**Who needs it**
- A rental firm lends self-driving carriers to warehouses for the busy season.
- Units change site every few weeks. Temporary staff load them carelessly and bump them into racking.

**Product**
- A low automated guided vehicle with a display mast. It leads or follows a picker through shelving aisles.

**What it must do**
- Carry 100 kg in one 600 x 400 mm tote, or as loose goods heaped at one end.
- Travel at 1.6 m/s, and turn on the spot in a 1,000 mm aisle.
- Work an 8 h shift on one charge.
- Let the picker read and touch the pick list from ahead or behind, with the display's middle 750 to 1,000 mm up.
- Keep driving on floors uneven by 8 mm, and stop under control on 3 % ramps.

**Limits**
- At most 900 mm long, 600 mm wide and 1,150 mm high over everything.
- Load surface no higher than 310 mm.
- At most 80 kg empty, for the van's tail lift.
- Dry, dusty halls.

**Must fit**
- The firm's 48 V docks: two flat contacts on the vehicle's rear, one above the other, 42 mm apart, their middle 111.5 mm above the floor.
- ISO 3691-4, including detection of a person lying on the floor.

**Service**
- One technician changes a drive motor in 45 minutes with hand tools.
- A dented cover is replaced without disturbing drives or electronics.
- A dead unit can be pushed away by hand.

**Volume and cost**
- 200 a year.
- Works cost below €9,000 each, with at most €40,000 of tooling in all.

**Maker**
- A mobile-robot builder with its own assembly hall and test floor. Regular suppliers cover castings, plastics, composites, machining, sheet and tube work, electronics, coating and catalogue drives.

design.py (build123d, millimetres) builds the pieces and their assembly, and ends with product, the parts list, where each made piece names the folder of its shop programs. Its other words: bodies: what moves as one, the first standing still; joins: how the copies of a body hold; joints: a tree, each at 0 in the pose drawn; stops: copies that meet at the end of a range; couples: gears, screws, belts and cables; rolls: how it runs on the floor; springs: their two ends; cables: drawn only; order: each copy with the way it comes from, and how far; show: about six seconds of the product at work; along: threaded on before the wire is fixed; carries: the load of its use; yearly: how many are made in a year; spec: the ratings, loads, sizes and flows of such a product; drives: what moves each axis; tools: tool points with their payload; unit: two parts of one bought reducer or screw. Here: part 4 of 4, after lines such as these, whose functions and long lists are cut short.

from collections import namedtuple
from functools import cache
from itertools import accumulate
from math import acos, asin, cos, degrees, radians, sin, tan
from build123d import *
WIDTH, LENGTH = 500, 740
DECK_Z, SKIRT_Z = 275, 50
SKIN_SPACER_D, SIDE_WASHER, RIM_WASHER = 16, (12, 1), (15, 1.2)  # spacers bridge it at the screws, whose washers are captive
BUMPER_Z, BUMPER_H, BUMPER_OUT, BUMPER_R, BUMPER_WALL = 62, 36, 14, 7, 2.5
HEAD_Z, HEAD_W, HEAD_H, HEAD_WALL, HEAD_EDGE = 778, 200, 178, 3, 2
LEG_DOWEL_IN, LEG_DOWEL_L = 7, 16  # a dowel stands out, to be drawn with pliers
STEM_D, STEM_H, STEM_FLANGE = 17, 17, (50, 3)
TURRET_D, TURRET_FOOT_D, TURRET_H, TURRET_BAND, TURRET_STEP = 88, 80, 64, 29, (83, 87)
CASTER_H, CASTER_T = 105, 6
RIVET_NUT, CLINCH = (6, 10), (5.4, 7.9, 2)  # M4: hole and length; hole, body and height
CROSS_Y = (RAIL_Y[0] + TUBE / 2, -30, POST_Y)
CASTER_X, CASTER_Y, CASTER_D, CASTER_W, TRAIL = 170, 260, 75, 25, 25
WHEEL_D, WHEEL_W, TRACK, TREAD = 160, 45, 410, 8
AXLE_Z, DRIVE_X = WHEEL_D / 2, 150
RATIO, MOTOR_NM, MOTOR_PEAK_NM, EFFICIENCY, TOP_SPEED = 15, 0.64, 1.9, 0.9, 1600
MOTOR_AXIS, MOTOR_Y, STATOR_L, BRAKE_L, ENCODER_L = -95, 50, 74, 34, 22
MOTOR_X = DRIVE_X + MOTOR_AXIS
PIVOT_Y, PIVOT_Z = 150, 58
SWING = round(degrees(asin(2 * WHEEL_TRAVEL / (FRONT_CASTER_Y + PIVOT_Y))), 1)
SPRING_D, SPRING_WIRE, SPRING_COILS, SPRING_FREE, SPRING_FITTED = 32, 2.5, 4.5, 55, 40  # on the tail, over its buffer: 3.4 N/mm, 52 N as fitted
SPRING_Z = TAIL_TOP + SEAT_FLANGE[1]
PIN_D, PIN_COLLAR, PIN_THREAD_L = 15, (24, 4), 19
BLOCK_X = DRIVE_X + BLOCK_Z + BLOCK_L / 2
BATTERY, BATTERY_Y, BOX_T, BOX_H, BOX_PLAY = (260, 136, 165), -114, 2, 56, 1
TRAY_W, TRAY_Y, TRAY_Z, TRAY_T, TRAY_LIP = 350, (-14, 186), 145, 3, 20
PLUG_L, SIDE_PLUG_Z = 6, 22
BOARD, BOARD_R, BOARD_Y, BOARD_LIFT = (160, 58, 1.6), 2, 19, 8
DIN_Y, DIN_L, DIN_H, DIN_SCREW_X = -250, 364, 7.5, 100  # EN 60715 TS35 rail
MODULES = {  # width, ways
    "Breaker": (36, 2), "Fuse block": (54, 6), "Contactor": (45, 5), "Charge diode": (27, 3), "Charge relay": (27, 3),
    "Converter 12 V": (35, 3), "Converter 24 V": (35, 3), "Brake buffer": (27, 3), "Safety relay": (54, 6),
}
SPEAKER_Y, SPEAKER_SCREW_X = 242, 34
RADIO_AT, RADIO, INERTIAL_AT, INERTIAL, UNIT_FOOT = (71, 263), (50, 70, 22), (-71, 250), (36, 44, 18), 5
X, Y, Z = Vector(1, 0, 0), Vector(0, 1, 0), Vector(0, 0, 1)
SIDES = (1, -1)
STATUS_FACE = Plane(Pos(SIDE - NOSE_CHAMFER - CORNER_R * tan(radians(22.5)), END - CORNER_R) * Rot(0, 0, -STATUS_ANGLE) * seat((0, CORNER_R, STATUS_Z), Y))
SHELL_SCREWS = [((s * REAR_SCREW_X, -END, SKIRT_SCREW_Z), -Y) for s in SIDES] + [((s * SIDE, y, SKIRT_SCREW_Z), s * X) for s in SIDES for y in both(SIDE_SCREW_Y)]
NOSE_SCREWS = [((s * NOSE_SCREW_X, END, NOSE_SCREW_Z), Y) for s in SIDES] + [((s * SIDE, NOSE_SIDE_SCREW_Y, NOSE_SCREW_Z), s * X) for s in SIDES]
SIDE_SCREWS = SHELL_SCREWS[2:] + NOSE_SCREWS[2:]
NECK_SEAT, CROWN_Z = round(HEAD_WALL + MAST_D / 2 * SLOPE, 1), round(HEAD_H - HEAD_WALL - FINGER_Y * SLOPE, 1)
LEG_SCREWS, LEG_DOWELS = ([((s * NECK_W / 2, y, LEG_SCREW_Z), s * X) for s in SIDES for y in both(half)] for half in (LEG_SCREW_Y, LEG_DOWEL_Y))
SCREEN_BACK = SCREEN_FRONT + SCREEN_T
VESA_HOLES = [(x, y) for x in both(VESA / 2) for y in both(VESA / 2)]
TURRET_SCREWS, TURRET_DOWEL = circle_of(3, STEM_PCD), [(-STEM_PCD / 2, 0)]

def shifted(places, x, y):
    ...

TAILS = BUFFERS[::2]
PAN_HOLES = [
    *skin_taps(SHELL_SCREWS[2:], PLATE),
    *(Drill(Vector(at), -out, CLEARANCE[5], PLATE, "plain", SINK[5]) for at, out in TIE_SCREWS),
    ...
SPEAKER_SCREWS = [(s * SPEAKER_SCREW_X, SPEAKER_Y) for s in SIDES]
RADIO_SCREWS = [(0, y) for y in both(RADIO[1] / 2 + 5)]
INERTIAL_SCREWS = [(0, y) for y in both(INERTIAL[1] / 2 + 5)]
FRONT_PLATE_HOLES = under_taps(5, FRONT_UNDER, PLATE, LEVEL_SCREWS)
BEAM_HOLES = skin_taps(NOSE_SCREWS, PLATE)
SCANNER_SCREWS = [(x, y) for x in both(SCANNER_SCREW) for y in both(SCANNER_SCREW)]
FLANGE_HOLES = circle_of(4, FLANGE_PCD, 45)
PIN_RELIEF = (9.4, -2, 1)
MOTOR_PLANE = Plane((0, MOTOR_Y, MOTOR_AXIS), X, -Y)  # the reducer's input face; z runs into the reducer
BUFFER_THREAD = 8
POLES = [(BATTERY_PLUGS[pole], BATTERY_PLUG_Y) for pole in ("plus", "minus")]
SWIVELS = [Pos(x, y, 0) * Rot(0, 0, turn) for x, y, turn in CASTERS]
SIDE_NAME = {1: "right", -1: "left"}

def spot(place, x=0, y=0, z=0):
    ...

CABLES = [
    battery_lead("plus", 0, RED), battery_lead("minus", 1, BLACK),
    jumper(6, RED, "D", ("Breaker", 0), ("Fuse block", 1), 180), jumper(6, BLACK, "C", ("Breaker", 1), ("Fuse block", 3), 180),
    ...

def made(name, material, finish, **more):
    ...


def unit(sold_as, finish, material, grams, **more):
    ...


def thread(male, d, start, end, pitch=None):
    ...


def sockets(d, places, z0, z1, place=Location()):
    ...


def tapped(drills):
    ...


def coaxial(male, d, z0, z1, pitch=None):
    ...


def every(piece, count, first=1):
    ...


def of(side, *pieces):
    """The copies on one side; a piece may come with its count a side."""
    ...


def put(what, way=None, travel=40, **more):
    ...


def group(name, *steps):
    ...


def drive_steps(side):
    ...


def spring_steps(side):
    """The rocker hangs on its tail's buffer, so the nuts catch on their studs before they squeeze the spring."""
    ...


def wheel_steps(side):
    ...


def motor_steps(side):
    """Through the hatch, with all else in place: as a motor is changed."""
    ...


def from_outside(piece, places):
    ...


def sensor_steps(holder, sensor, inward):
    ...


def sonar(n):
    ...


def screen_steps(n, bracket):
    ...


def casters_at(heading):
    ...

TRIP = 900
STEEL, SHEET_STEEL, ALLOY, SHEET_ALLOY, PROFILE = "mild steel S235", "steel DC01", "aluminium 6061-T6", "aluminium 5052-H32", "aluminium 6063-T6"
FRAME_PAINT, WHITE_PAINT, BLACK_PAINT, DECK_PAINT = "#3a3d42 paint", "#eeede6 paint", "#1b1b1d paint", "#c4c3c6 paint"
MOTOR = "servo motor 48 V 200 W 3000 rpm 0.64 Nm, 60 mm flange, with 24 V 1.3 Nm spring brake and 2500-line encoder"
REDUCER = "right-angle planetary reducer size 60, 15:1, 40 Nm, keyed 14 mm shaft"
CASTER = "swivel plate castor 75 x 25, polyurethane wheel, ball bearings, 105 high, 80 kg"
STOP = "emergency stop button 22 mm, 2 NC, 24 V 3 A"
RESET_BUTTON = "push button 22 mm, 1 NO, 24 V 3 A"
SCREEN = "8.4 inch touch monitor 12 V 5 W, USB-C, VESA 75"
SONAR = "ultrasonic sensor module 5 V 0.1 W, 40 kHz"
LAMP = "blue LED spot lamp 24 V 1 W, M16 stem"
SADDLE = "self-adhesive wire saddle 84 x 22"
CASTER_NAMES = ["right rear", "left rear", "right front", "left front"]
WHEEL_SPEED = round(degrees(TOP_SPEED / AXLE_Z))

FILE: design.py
FRAME_WELDS = [
    ("Battery box-1", "Floor pan-1"), ("Rear plate-1", "Floor pan-1"), ("Front plate-1", "Floor pan-1"), ("Charge plate-1", "Rear plate-1"), ("Mast pad-1", "Cross member-3"),
    ("Bumper beam-1", "Front plate-1"), *((f"Rim lug-{n}", f"Rail-{2 - n % 2}") for n in range(1, 7)),
    *((rib, other) for rib in every("Mast rib", 2) for other in ("Mast pad-1", "Cross member-3")),
    *((f"Post-{n}", "Rear plate-1" if n < 3 else "Front plate-1") for n in (1, 2, 3, 4)),
    *((f"Post-{n}", f"Rail-{2 - n % 2}") for n in (1, 2, 3, 4)),
    *((f"Cross member-{n}", f"Rail-{k}") for n in (1, 2, 3) for k in (1, 2)),
]
OTHER_WELDS = [
    ("Shell rim-1", "Shell skin-1"), ("Nose band-1", "Nose skin-1"), ("Nose rim-1", "Nose skin-1"), ("Nose rim-1", "Nose band-1"),
    *((copy, "Shell rim-1") for copy in every("Rim tab", 4)), *((copy, "Nose rim-1") for copy in every("Nose tab", 2)), *((f"Caster pad-{n}", f"Rocker-{n}") for n in (1, 2)),
    ("Mast-1", "Mast foot-1"), ("Mast cap-1", "Mast-1"), *((copy, "Crown plate-1") for copy in ("Sensor stem-1", *every("Crown leg", 2))),
]
BONDS = [
    ("Right recess-1", "Shell skin-1"), ("Left recess-1", "Shell skin-1"), ("Bumper-1", "Nose skin-1"), ("Switch strip-1", "Nose skin-1"), ("Strap pad-1", "Battery strap-1"),
    ("Side saddle-1", "Cross member-2"), ("Side saddle-2", "Cross member-2"), ("Mast saddle-1", "Cross member-3"), ("Strip plug-1", "Nose skin-1"),
    *((f"Nose saddle-{n}", "Slot floor-1") for n in (1, 2)), *((f"Screen gasket-{n}", f"Screen case-{n}") for n in (1, 2)),
    *((f"Sensor holder-{n}", "Shell skin-1" if n < 4 else "Nose skin-1") for n in range(1, 6)),
    *((f"Oval window-{n}", f"Sensor holder-{n}") for n in (1, 2)), *((f"Skin spacer-{n}", "Floor pan-1" if n < 5 else "Bumper beam-1") for n in range(1, 9)),
    *((f"{piece}-{n}", f"{base}-{n}") for piece, base in (("Antenna holder", "Crown leg"), ("Antenna", "Antenna holder")) for n in (1, 2)),
]
PRESS_FITS = [
    *((f"Wheel bearing inner ring-{n}", f"Axle-{(n + 1) // 2}") for n in (1, 2, 3, 4)),
    *((f"{piece}-{n}", f"Pivot block-{(n + 1) // 2}") for piece in ("Pivot bush", "Block dowel") for n in (1, 2, 3, 4)),
    *((f"Shaft seal-{n}", f"Bearing housing-{n}") for n in (1, 2)), *((copy, "Mast cap-1") for copy in every("Neck dowel", 2)), ("Turret dowel-1", "Sensor stem-1"),
    *((copy, "Head neck-1") for copy in every("Leg dowel", 4)), *((copy, "Floor pan-1") for copy in every("Bracket stud", 4)),
    *((copy, "Tray-1") for copy in every("Board standoff", 6) + every("Tray nut", 8)), *((f"Tube plug-{n}", f"Rail-{2 - n % 2}") for n in (1, 2, 3, 4)),
]

RIVET_NUTS = [*((f"Rivet nut-{n}", f"Rail-{(n + 3) // 4}") for n in range(1, 9)), ("Rivet nut-9", "Post-3"), ("Rivet nut-10", "Post-4")]
SNAPS = [
    *((f"{module}-1", "Module rail-1") for module in MODULES), *((copy, "Module rail-1") for copy in every("End clamp", 2)), ("Loom grommet-1", "Mast pad-1"), ("Status lamp-1", "Nose band-1"),
    *((f"{clip}-{n}", f"{groove}-{n}") for clip, groove in (("Bore circlip", "Bearing housing"), ("Axle circlip", "Axle"), ("Pivot clip", "Pivot pin")) for n in (1, 2)),
]

product = {
    "name": "Warehouse picking AGV with display mast",
    "yearly": 200,
    "pieces": {
        **made("Floor pan", STEEL, FRAME_PAINT, threads=tapped(PAN_HOLES)),
        **made("Rear plate", STEEL, FRAME_PAINT),
        **made("Front plate", STEEL, FRAME_PAINT, threads=tapped(FRONT_PLATE_HOLES)),
        **made("Bumper beam", STEEL, FRAME_PAINT, threads=tapped(BEAM_HOLES)),
        **made("Charge plate", STEEL, FRAME_PAINT),
        **made("Post", STEEL, FRAME_PAINT),
        **made("Rail", STEEL, FRAME_PAINT),
        **made("Cross member", STEEL, FRAME_PAINT),
        **made("Mast pad", STEEL, FRAME_PAINT),
        **made("Mast rib", STEEL, FRAME_PAINT),
        **made("Rim lug", STEEL, FRAME_PAINT),
        **made("Side tie", STEEL, "zinc steel"),
        **made("Motor hatch", SHEET_STEEL, FRAME_PAINT),
        **made("Wheel guard", SHEET_ALLOY, "aluminium"),
        **made("Battery box", SHEET_STEEL, FRAME_PAINT),
        **made("Battery strap", SHEET_STEEL, "zinc steel"),
        **made("Strap pad", "foam", "black foam"),
        **made("Rocker", STEEL, "zinc steel"),
        **made("Caster pad", STEEL, "zinc steel"),
        **made("Tail spring", "spring steel", "zinc steel"),
        **made("Spring seat", "acetal (POM)", "black plastic"),
        **made("Spring bracket", STEEL, "zinc steel"),
        **made("Bearing housing", ALLOY, "aluminium"),
        **made("Axle", "steel C45", "blackened steel"),
        **made("Inner spacer", STEEL, "blackened steel"),
        **made("Outer spacer", STEEL, "blackened steel"),
        **made("Wheel hub", ALLOY, "aluminium"),
        **made("Tread", "TPU", "#c98a2b plastic"),
        **made("Pivot pin", "alloy steel 42CrMo4", "blackened steel", threads=coaxial(True, 12, -PIN_THREAD_L, PIN_RELIEF[1])),
        **made("Pivot block", ALLOY, "aluminium"),
        **made("Pivot bush", "phosphor bronze", "bronze"),
        **made("Tray", SHEET_ALLOY, "aluminium"),
        **made("Tray post", ALLOY, "aluminium"),
        **made("Base board", "FR4", "green plastic"),
        **made("Slot floor", SHEET_ALLOY, BLACK_PAINT),
        **made("Slot ceiling", SHEET_ALLOY, BLACK_PAINT),
        **made("Scanner plate", SHEET_ALLOY, "aluminium"),
        **made("Charge panel", "acetal (POM)", "#1b1b1d plastic"),
        **made("Charge contact", "brass C360", "bronze"),
        **made("Contact sleeve", "brass C360", "brass"),
        **made("Shell skin", SHEET_ALLOY, WHITE_PAINT),
        **made("Shell rim", PROFILE, WHITE_PAINT),
        **made("Right recess", "PA12", WHITE_PAINT),
        **made("Left recess", "PA12", WHITE_PAINT),
        **made("Nose skin", SHEET_ALLOY, BLACK_PAINT),
        **made("Nose band", SHEET_ALLOY, BLACK_PAINT),
        **made("Nose rim", PROFILE, BLACK_PAINT),
        **made("Rim tab", SHEET_ALLOY, WHITE_PAINT),
        **made("Nose tab", SHEET_ALLOY, BLACK_PAINT, folder="rim_tab"),
        **made("Bumper", "rubber EPDM", "black rubber"),
        **made("Deck", SHEET_ALLOY, DECK_PAINT),
        **made("Sensor holder", "PA12", "black plastic"),
        **made("Oval window", "PC", "#10184a plastic"),  # tinted, and clear to infrared
        **made("Mast foot", STEEL, BLACK_PAINT),
        **made("Mast", STEEL, BLACK_PAINT),
        **made("Mast cap", STEEL, BLACK_PAINT),
        **made("Head neck", ALLOY, BLACK_PAINT),
        **made("Screen bracket", SHEET_STEEL, "zinc steel"),
        **made("Front bracket", SHEET_STEEL, "zinc steel"),
        **made("Screen gasket", "foam", "black foam"),
        **made("Head housing", "PC-ABS", "#1b1b1d plastic"),
        **made("Head cover", "PC-ABS", "#1b1b1d plastic"),
        **made("Crown plate", STEEL, BLACK_PAINT),
        **made("Crown leg", STEEL, BLACK_PAINT),
        **made("Sensor stem", STEEL, BLACK_PAINT),
        **made("Antenna holder", "PA12", "black plastic"),

        "Motor stator": unit(MOTOR, "black paint", "aluminium", 620),
        "Motor rotor": unit(MOTOR, "steel", "steel", 330),
        "Motor bearing": unit(MOTOR, "steel", "steel", 30),
        "Motor brake": unit(MOTOR, "dark grey paint", "steel", 380),
        "Motor encoder": unit(MOTOR, "black plastic", "PBT", 70),
        "Reducer housing": unit(REDUCER, "aluminium", "aluminium", 1150, threads=sockets(5, FLANGE_HOLES, 0, -13) + sockets(4, FLANGE_HOLES, 0, 12, MOTOR_PLANE.location)),
        "Reducer output": unit(REDUCER, "steel", "steel", 400),
        "Reducer input": unit(REDUCER, "steel", "steel", 150),
        "Wheel bearing outer ring": {"bought": "BEARING 6005"},
        "Wheel bearing inner ring": {"bought": "BEARING 6005"},
        "Shaft seal": unit("radial shaft seal DIN 3760 30 x 47 x 7", "black rubber", "rubber NBR", 12),
        "Bore circlip": unit("circlip DIN 472 47 x 1.75", "blackened steel", "spring steel", 7, flexible=True),
        "Axle circlip": unit("circlip DIN 471 25 x 1.2", "blackened steel", "spring steel", 2, flexible=True),
        "Caster plate": unit(CASTER, "zinc steel", "steel", 230),
        "Caster fork": unit(CASTER, "zinc steel", "steel", 190),
        "Caster wheel": unit(CASTER, "#5c5346 plastic", "polyurethane", 140),
        "Rocker buffer": unit("rubber buffer 25 x 20 with an M6 insert", "black rubber", "rubber NR", 18, threads=coaxial(False, 6, 0, BUFFER_THREAD)),
        "Battery": unit("LiFePO4 battery pack 48 V 20 Ah with management board, CAN, protection and thermistors", "#27508f paint", "steel", 9000,
                        threads=[thread(True, 12, (x, y - BATTERY_Y, BATTERY[2]), (x, y - BATTERY_Y, BATTERY[2] + PLUG_L), 1) for x, y in POLES]),
        "Battery plug": unit("keyed single-pole power plug 60 V 40 A, with a screw collar", "black plastic", "PA6", 20, threads=coaxial(False, 12, 0, PLUG_L, 1)),
        "Module rail": unit(f"DIN rail TS35 x 7.5, {DIN_L} long", "zinc steel", "steel", 120),
        "Breaker": unit("DC circuit breaker, two-pole, 60 V 32 A, DIN rail", "light grey plastic", "PA6", 220),
        "Fuse block": unit("fused distribution block 60 V 63 A, six ways, DIN rail", "grey plastic", "PA6", 150),
        "Contactor": unit("DC contactor, two-pole, 60 V 40 A, 24 V coil, with precharge resistor and mirror contact, DIN rail", "dark grey plastic", "PA6", 280),
        "Charge diode": unit("ideal diode module 60 V 30 A, DIN rail", "aluminium", "aluminium", 110),
        "Charge relay": unit("DC relay 60 V 25 A, 48 V coil, with a signal contact, DIN rail", "light grey plastic", "PA6", 120),
        "Converter 24 V": unit("DC-DC converter 48 V to 24 V 60 W, DIN rail", "#394a66 plastic", "PC", 180),
        "Converter 12 V": unit("DC-DC converter 48 V to 12 V 60 W, DIN rail", "#394a66 plastic", "PC", 180),
        "Brake buffer": unit("buffer module 24 V 1 A with a protected 10 Wh cell of its own, DIN rail", "#394a66 plastic", "PC", 220),
        "Safety relay": unit("configurable safety relay 24 V 3 W, PL e, with two-channel, OSSD and switch strip inputs, automatic or manual reset for each, four two-channel 2 A safety outputs with off-delay and three signal outputs, DIN rail", "yellow plastic", "PA6", 250),
        "End clamp": unit("end clamp for DIN rail TS35", "grey plastic", "PA6", 8),
        "Servo driver": unit("servo driver 48 V 10 A, 25 A peak, CAN, with a separate 24 V logic supply, two-channel STO, SS1 on a monitored ramp, and safe speed outputs", "dark grey paint", "aluminium", 260),
        "Computer": unit("fanless industrial computer 12 V 20 W", "aluminium", "aluminium", 900),
        "Radio": unit("Wi-Fi client module 12 V 3 W", "dark grey paint", "aluminium", 110, threads=sockets(4, RADIO_SCREWS, 0, UNIT_FOOT)),
        "Antenna": unit("adhesive Wi-Fi antenna", "black plastic", "FR4", 3),
        "Inertial unit": unit("six-axis inertial sensor 5 V 0.2 W", "orange paint", "aluminium", 45, threads=sockets(4, INERTIAL_SCREWS, 0, UNIT_FOOT)),
        "Speaker": unit("loudspeaker 50 mm 8 ohm 3 W", "black plastic", "steel", 60, threads=sockets(4, shifted(SPEAKER_SCREWS, 0, -SPEAKER_Y), 0, UNIT_FOOT)),
        "Nose scanner": unit("safety laser scanner 270 degrees, PL d, 3 m field, 24 V 6 W, OSSD pair and Ethernet", "black plastic", "aluminium", 670, threads=sockets(4, SCANNER_SCREWS, 0, 9)),  # the slot leaves it 225 degrees
        "Head scanner": unit("laser scanner 360 degrees, 12 V 4 W, Ethernet on an M8 socket", "#232326 plastic", "PC", 380, threads=sockets(3, TURRET_SCREWS, 0, 8)),
        "Screen case": unit(SCREEN, "black plastic", "ABS", 330, threads=sockets(4, VESA_HOLES, -SCREEN_BACK, 8 - SCREEN_BACK)),
        "Screen glass": unit(SCREEN, "#e9b4ee plastic", "glass", 50),
        "Camera": unit("USB camera module with infrared lamp and light sensor, 5 V 1 W", "black plastic", "ABS", 20),
        "Range sensor": unit("infrared range sensor 5 V 0.2 W", "black plastic", "ABS", 10),
        "Sonar": unit(SONAR, "aluminium", "aluminium", 18),
        "Sonar mesh": unit(SONAR, "black plastic", "ABS", 0.2),
        "Switch strip": unit("pressure-sensitive tape switch 14 x 4, 24 V, four-wire", "yellow rubber", "rubber EPDM", 50),
        "Strip plug": unit("four-pin M8 socket in an adhesive holder", "black plastic", "PA6", 8),
        "Stop button body": unit(STOP, "black plastic", "PA6", 30, threads=coaxial(True, 22, 0, -14, 1)),
        "Stop button head": unit(STOP, "#b3261e plastic", "PA6", 10),
        "Reset button body": unit(RESET_BUTTON, "chrome", "brass", 30, threads=coaxial(True, 22, 0, -14, 1)),
        "Reset button cap": unit(RESET_BUTTON, "black plastic", "PA6", 2),
        "Brake release switch": unit("key switch 22 mm, two positions, 2 NO and 2 NC, 24 V 3 A", "chrome", "brass", 45, threads=coaxial(True, 22, 0, -14, 1)),
        "Status lamp": unit("snap-in LED indicator 24 V 0.3 W, white, for a 5 x 13 window", "white plastic", "PC", 2),
        "Button nut": unit("ring nut M22 x 1", "black plastic", "PA6", 2, threads=coaxial(False, 22, 0, 5, 1)),
        "Power button": unit("stainless latching push button 19 mm, 48 V 2 A", "stainless steel", "stainless steel", 25, threads=coaxial(True, 19, 0, -14, 1)),
        "Power button nut": unit("panel nut M19 x 1", "stainless steel", "stainless steel", 3, threads=coaxial(False, 19, 0, 3, 1)),
        "Lamp body": unit(LAMP, "black paint", "aluminium", 45, threads=coaxial(True, 16, 0, 14, 1)),
        "Lamp lens": unit(LAMP, "#1433ff plastic", "PC", 4),
        "Lamp nut": unit("panel nut M16 x 1", "zinc steel", "steel", 5, threads=coaxial(False, 16, 0, 4, 1)),
        "Loom grommet": unit("rubber grommet for a 42 mm hole in 8 mm plate", "black rubber", "rubber EPDM", 6),
        "Rivet nut": unit("blind rivet nut M4, flush head, for a 6 mm hole", "zinc steel", "steel", 1.2, threads=coaxial(False, 4, -4, -RIVET_NUT[1]), set=True),
        "Side saddle": unit("self-adhesive wire saddle 32 x 62", "white plastic", "PA6", 2),
        "Mast saddle": unit(SADDLE, "white plastic", "PA6", 2),
        "Nose saddle": unit(SADDLE, "white plastic", "PA6", 2),
        "Tube plug": unit("ribbed plug for square tube 25 x 25", "black plastic", "LDPE", 3),
        "Ring lug": unit("flag ring terminal M5, 4 mm2", "tin", "copper", 3),
        "Skin spacer": unit("self-adhesive nylon washer 16 x 4.5 x 2", "white plastic", "PA6", 0.4),
        "Levelling washer": unit("spherical washer with its cone, M5", "zinc steel", "steel", 1.5),
        "Side screw": unit("button head screw M4 x 10 with a captive 12 mm washer", "zinc steel", "steel", 2.2, threads=coaxial(True, 4, 0, SIDE_WASHER[1] - 10)),
        "Rim screw": unit("button head screw M5 x 10 with a captive 15 mm washer", "zinc steel", "steel", 3.8, threads=coaxial(True, 5, 0, RIM_WASHER[1] - 10)),

        "Caster screw": {"bought": "ISO4762 M6x10"},
        "Motor screw": {"bought": "ISO4762 M4x16"},
        "Housing screw": {"bought": "ISO4762 M5x25"},
        "Wheel screw": {"bought": "ISO4762 M5x16"},
        "Pivot washer": {"bought": "ISO7089 M12"},
        "Pivot nut": {"bought": "ISO7040 M12"},
        "Pivot clip": {"bought": "DIN6799 12"},
        "Block dowel": {"bought": "ISO2338 5x12"},
        "Block screw": {"bought": "ISO7380 M6x16"},
        "Tie screw": {"bought": "ISO10642 M5x10"},
        "Buffer screw": {"bought": "ISO7380 M6x10"},
        "Seat screw": {"bought": "ISO10642 M5x20"},
        "Bracket stud": {"bought": "STUD M5x20"},
        "Bracket nut": {"bought": "ISO7040 M5"},
        "Hatch screw": {"bought": "ISO7380 M5x8"},
        "Guard screw": {"bought": "ISO7380 M4x6"},
        "Strap screw": {"bought": "ISO4762 M4x6"},
        "Rail screw": {"bought": "ISO7380 M5x6"},
        "Post screw": {"bought": "ISO7380 M5x14"},
        "Tray screw": {"bought": "ISO7380 M5x12"},
        "Tray nut": {"bought": "CLINCH M4"},
        "Driver screw": {"bought": "ISO7380 M4x8"},
        "Computer screw": {"bought": "ISO7380 M4x8"},
        "Unit screw": {"bought": "ISO7380 M4x8"},
        "Board standoff": {"bought": f"STANDOFF M3x{TRAY_T + BOARD_LIFT}"},
        "Board screw": {"bought": "ISO7380 M3x6"},
        "Slot screw": {"bought": "ISO7380 M4x16"},
        "Scanner screw": {"bought": "ISO7380 M4x10"},
        "Levelling screw": {"bought": "ISO4017 M5x30"},
        "Levelling nut": {"bought": "ISO4032 M5"},
        "Panel screw": {"bought": "ISO10642 M3x12", "finish": "blackened steel"},
        "Contact stud": {"bought": "ISO10642 M5x16", "finish": "brass"},
        "Stud washer": {"bought": "ISO7089 M5", "finish": "brass"},
        "Stud nut": {"bought": "ISO4032 M5", "finish": "brass"},
        "Shell screw": {"bought": "ISO7380 M4x8"},
        "Nose screw": {"bought": "ISO7380 M4x10"},
        "Deck screw": {"bought": "ISO10642 M4x16", "finish": "stainless steel"},
        "Sensor screw": {"bought": "TAPPING 2.9x9.5"},
        "Brow screw": {"bought": "ISO7380 M3x6"},
        "Foot screw": {"bought": "ISO7380 M8x16", "finish": "blackened steel"},
        "Neck dowel": {"bought": "ISO2338 4x12"},
        "Neck screw": {"bought": "ISO4762 M5x45"},
        "Leg screw": {"bought": "ISO7380 M5x12"},
        "Leg dowel": {"bought": f"ISO2338 4x{LEG_DOWEL_L}"},
        "Bracket screw": {"bought": "ISO7380 M5x10"},
        "Screen screw": {"bought": "ISO7380 M4x8"},
        "Chin screw": {"bought": "ISO7380 M4x12", "finish": "blackened steel"},
        "Crown screw": {"bought": "ISO10642 M3x8", "finish": "blackened steel"},
        "Turret dowel": {"bought": "ISO2338 3x6"},
        "Turret screw": {"bought": "ISO7380 M3x8", "finish": "blackened steel"},
    },
    "bodies": {
        "frame": ["Floor pan-1"],
        **{f"{SIDE_NAME[s]} rocker": of(s, "Rocker", "Caster pad", "Spring seat", "Seat screw", "Pivot pin", "Pivot washer", "Pivot nut", "Pivot clip", "Reducer housing", "Motor stator", ("Motor bearing", 2), "Motor brake", "Motor encoder",
                                        ("Motor screw", 4), "Bearing housing", ("Housing screw", 4), ("Wheel bearing outer ring", 2), "Outer spacer", "Bore circlip", "Shaft seal")
           + [f"Caster plate-{n}", *every("Caster screw", 4, 4 * n - 3)] for s, n in zip(SIDES, (3, 4))},
        **{f"{SIDE_NAME[s]} wheel": of(s, "Wheel hub", "Tread", ("Wheel screw", 6), "Axle", "Axle circlip", ("Wheel bearing inner ring", 2), "Inner spacer", "Reducer output") for s in SIDES},
        **{f"{SIDE_NAME[s]} rotor": of(s, "Motor rotor", "Reducer input") for s in SIDES},
        **{f"{name} fork": [f"Caster fork-{n}"] for n, name in enumerate(CASTER_NAMES, 1)},
        **{f"{name} caster": [f"Caster wheel-{n}"] for n, name in enumerate(CASTER_NAMES, 1)},
    },
    "joins": [  # screws in metal go in with medium thread locker, which is no join here
        *([*pair, "weld"] for pair in FRAME_WELDS + OTHER_WELDS),  # steel MIG, aluminium TIG
        *([*pair, "glue"] for pair in BONDS),  # acrylic tape, on primer where it meets rubber or nylon; drawn without thickness
        *([*pair, "press"] for pair in PRESS_FITS),  # seals, dowels, plugs and clinched parts bring their own oversize, which is not drawn
        *([*pair, "stake"] for pair in RIVET_NUTS),
        *([*pair, "snap"] for pair in SNAPS),
        *([*of(s, "Tread", "Wheel hub"), "overmould"] for s in SIDES),
    ],
    "joints": [
        *({"name": f"{SIDE_NAME[s]} suspension", "type": "hinge", "on": "frame", "moves": f"{SIDE_NAME[s]} rocker", "at": [s * BLOCK_X, PIVOT_Y, PIVOT_Z], "axis": [1, 0, 0], "range": [-SWING, SWING]} for s in SIDES),
        *({"name": f"{SIDE_NAME[s]} wheel", "type": "hinge", "on": f"{SIDE_NAME[s]} rocker", "moves": f"{SIDE_NAME[s]} wheel", "at": [s * TRACK / 2, 0, AXLE_Z], "axis": [-1, 0, 0]} for s in SIDES),
        *({"name": f"{SIDE_NAME[s]} rotor", "type": "hinge", "on": f"{SIDE_NAME[s]} rocker", "moves": f"{SIDE_NAME[s]} rotor", "at": [s * MOTOR_X, MOTOR_Y, AXLE_Z], "axis": [0, s, 0]} for s in SIDES),
        *({"name": f"{name} swivel", "type": "hinge", "on": carrier, "moves": f"{name} fork", "at": list(spot(place, z=CASTER_H - 12)), "axis": [0, 0, 1]}
          for name, place, carrier in zip(CASTER_NAMES, SWIVELS, ("frame", "frame", "right rocker", "left rocker"))),
        *({"name": f"{name} caster", "type": "hinge", "on": f"{name} fork", "moves": f"{name} caster", "at": list(spot(place, 0, -TRAIL, CASTER_D / 2)), "axis": list(-Plane(place).x_dir)} for name, place in zip(CASTER_NAMES, SWIVELS)),
    ],
    "stops": [{"joint": f"{SIDE_NAME[s]} suspension", "at": at, "between": [*of(s, "Rocker"), buffer]} for s in SIDES for at, buffer in zip((SWING, -SWING), of(s, ("Rocker buffer", 2)))],
    "springs": [{"copy": of(s, "Tail spring")[0], "from": [f"{SIDE_NAME[s]} rocker", [*at, SPRING_Z]], "to": ["frame", [*at, SPRING_Z + SPRING_FITTED]]} for s, at in zip(SIDES, TAILS)],
    "couples": [{"follows": f"{SIDE_NAME[s]} rotor", "drive": f"{SIDE_NAME[s]} wheel", "ratio": RATIO, "between": of(s, "Reducer input", "Reducer output"), "unit": True} for s in SIDES],
    "drives": [{"joint": f"{SIDE_NAME[s]} wheel", "by": of(s, "Motor stator", "Motor rotor"), "rated": round(MOTOR_NM * RATIO * EFFICIENCY, 1), "peak": round(MOTOR_PEAK_NM * RATIO * EFFICIENCY, 1), "speed": WHEEL_SPEED, "brake": True} for s in SIDES],
    "rolls": {"along": [0, 1, 0], "wheels": [["right wheel", "Tread-1"], ["left wheel", "Tread-2"], *([f"{name} caster", f"Caster wheel-{n}"] for n, name in enumerate(CASTER_NAMES, 1) if n != 2)]},
    "tools": [{"on": "Deck-1", "at": [0, CROSS_Y[1], DECK_Z], "payload_kg": 100}],
    "carries": [{"on": ["Deck-1"], "newtons": 1000}],
    "cables": CABLES,
    "order": [
        put("Floor pan-1"), put("Battery box-1", Z, 80), put(["Rear plate-1", "Front plate-1"], Z), put("Bumper beam-1", -Z, 70), put("Charge plate-1", -Y),
        put(every("Post", 4), Z), put(every("Rail", 2), Z), put(every("Cross member", 3), Z), put("Mast pad-1", Y), put(every("Mast rib", 2), -Z, 20), put(every("Rim lug", 6), Z, 20),
        put("Loom grommet-1", Z, 20), put(every("Tube plug", 2), -Y, 15), put(every("Tube plug", 2, 3), Y, 15),
        put(every("Rivet nut", 8), Z, 15), put(every("Rivet nut", 2, 9), Y, 15), put(every("Bracket stud", 4), -Z, 25),
        put(every("Rocker buffer", 4), Z, 30), put(every("Buffer screw", 4), -Z, 15),
        *drive_steps(1), *drive_steps(-1), *spring_steps(1), *spring_steps(-1), *wheel_steps(1), *wheel_steps(-1),
        *(put([f"Caster plate-{n}", f"Caster fork-{n}", f"Caster wheel-{n}"], -Z, 80) for n in (1, 2, 3, 4)), put(every("Caster screw", 16), -Z, 100),
        *(put([f"Lamp body-{n}", f"Lamp lens-{n}"], -Z) for n in (1, 2)), put(every("Lamp nut", 2), Z, 20),
        put([*every("Side saddle", 2), "Mast saddle-1"], -Z, 10),
        put("Module rail-1", Z, 180), put(every("Rail screw", 3), Z, 180), put([f"{module}-1" for module in MODULES], Z, 180), put(every("End clamp", 2), Z, 180),
        put("Battery-1", Z, 250), group("strap", put("Battery strap-1"), put("Strap pad-1", -Z, 20)), put("@strap", Z, 250), put(every("Strap screw", 4), Z, 250), put(every("Battery plug", 2), Z, 70),
        put(every("Tray post", 4), Z, 250), put(every("Post screw", 4), -Z, 20),
        group("tray", put("Tray-1"), put(every("Board standoff", 6) + every("Tray nut", 8), -Z, 15), put("Base board-1", Z, 20), put(every("Board screw", 6), Z, 20), put(every("Servo driver", 2), Z), put(every("Driver screw", 4), Z),
              put("Computer-1", Z), put(every("Computer screw", 4), Z, 60)),
        put("@tray", Z, 140), put(every("Tray screw", 4), Z, 140),
        put(["Speaker-1", "Radio-1", "Inertial unit-1"], Y, 160), put(every("Unit screw", 6), -Z, 80),
        put(every("Levelling screw", 3), -Z), put(every("Levelling nut", 3), Z, 30), put(every("Levelling washer", 3), Z, 30),
        group("slot floor", put("Slot floor-1"), put(every("Nose saddle", 2), -Z, 10)), put("@slot floor", Y, 160), put("Slot ceiling-1", Y, 160), put(every("Slot screw", 2), Y, 160),
        group("scanner", put("Nose scanner-1"), put("Scanner plate-1", -Z, 10), put(every("Scanner screw", 4), -Z, 15)),
        put("@scanner", path=[[0, 0, 18], [0, 110, 0]]),
        *(put(f"Levelling {piece}-{n}", path=[[0, 0, 14], [x, 0, 0]]) for piece in ("washer", "nut") for n, x in ((4, -240), (5, 240), (6, 240))),
        group("charge panel", put("Charge panel-1"), put(every("Charge contact", 2), -Y, 10), put(every("Contact stud", 4), -Y, 20), put(every("Contact sleeve", 2), Y, 15), put(every("Ring lug", 2) + every("Stud washer", 2), Y, 15), put(every("Stud nut", 4), Y, 15)),
        put("@charge panel", -Y), put(every("Panel screw", 4), -Y, 20),
        group("shell", put("Shell skin-1"), put("Shell rim-1", Z, 20), put(every("Rim tab", 4), -Z, 10), put("Right recess-1", -X, 20), put("Left recess-1", X, 20),
              *sensor_steps(1, "Range sensor-1", Y), *sensor_steps(2, "Range sensor-2", Y), *sensor_steps(3, "Camera-1", Y), put(every("Oval window", 2), -Y, 10),
              put(["Stop button body-1", "Stop button head-1"], -Y, 50), put(["Reset button body-1", "Reset button cap-1"], -Y), put("Power button-1", -Y), put(["Button nut-1", "Button nut-3", "Power button nut-1"], Y, 50),
              put("Brake release switch-1", -X), put("Button nut-4", X)),
        *from_outside("Skin spacer", SIDE_SCREWS + NOSE_SCREWS[:2]), put("@shell", -Y, 600), *from_outside("Shell screw", SHELL_SCREWS[:2]),
        group("nose", put("Nose skin-1"), put("Nose band-1", Z, 60), put("Nose rim-1", Z, 20), put(every("Nose tab", 2), -Z, 10), put("Switch strip-1", Y, 180), put("Strip plug-1", -Y, 20), put("Bumper-1", Y, 180),
              *sensor_steps(4, sonar(1), -Y), *sensor_steps(5, sonar(2), -Y), put(["Stop button body-2", "Stop button head-2"], X + Y, 50), put("Button nut-2", -X - Y, 50), put("Status lamp-1", STATUS_FACE.z_dir, 20)),
        put("@nose", Y, 190), *from_outside("Nose screw", NOSE_SCREWS[:2]), put(every("Rim screw", 6), Z, 20), *from_outside("Side screw", SIDE_SCREWS),
        *motor_steps(1), *motor_steps(-1), put("Motor hatch-1", -Z, 80), put(every("Hatch screw", 4), -Z, 15),
        group("mast", put("Mast foot-1"), put("Mast-1", Z, 20), put("Mast cap-1", Z, 20), put(every("Neck dowel", 2), Z, 15)), put("@mast", Z, 20), put(every("Foot screw", 4), Z, 25),
        put("Head neck-1", Z, 30), put(every("Neck screw", 4), Z, 50),
        group("turret", put("Crown plate-1"), put(every("Crown leg", 2), -Z, 10), put("Sensor stem-1", Z, 10), put("Turret dowel-1", Z, 10), put("Head scanner-1", Z, 15), put(every("Turret screw", 3), -Z, 30),
              put("Camera-2", Y, 20), put(sonar(3), Y, 20), put(sonar(4), Y, 20), put(every("Brow screw", 6), Y, 20),
              *(put(of(s, piece), X * s, 10) for piece in ("Antenna holder", "Antenna") for s in SIDES)),
        put("@turret", Z, 30), *from_outside("Leg dowel", LEG_DOWELS), *from_outside("Leg screw", LEG_SCREWS),
        screen_steps(1, "Screen bracket-1"), put("@screen 1", -Y), put(every("Bracket screw", 2), -Y, 50),
        screen_steps(2, "Front bracket-1"), put("@screen 2", Y), put(every("Bracket screw", 2, 3), Y, 50),
        put("Head housing-1", -Y, 90), put(every("Chin screw", 2), -Z, 20), put(every("Crown screw", 2), Z, 12),
        put("Head cover-1", Y, 90), put(every("Chin screw", 2, 3), -Z, 20), put(every("Crown screw", 2, 3), Z, 12),
        put("Deck-1", path=[[0, 0, 12], [0, -90, 0]]), put(every("Deck screw", 8), Z, 15),
    ],
    "show": [
        {"light": True, "move": casters_at(0), "seconds": 0.5},
        {"move": {"roll": TRIP, "left rear caster": round(degrees(TRIP / (CASTER_D / 2)))}, "seconds": 2.2},
        {"light": True, "seconds": 0.6},
        {"move": {"roll": TRIP - 4 * TRAIL, **casters_at(180)}, "seconds": 0.8},
        {"move": {"roll": 0, "left rear caster": round(degrees(2 * TRIP / (CASTER_D / 2)))}, "seconds": 2},
    ],
    "spec": {
        "size": [WIDTH + 2 * BUMPER_OUT, None, round(HEAD_Z + CROWN_Z + STEM_H + TURRET_H)],
        "grams": 60000,
        "volts": 48, "watts": 120, "run_hours": 8,  # mean power over a shift
    },
}
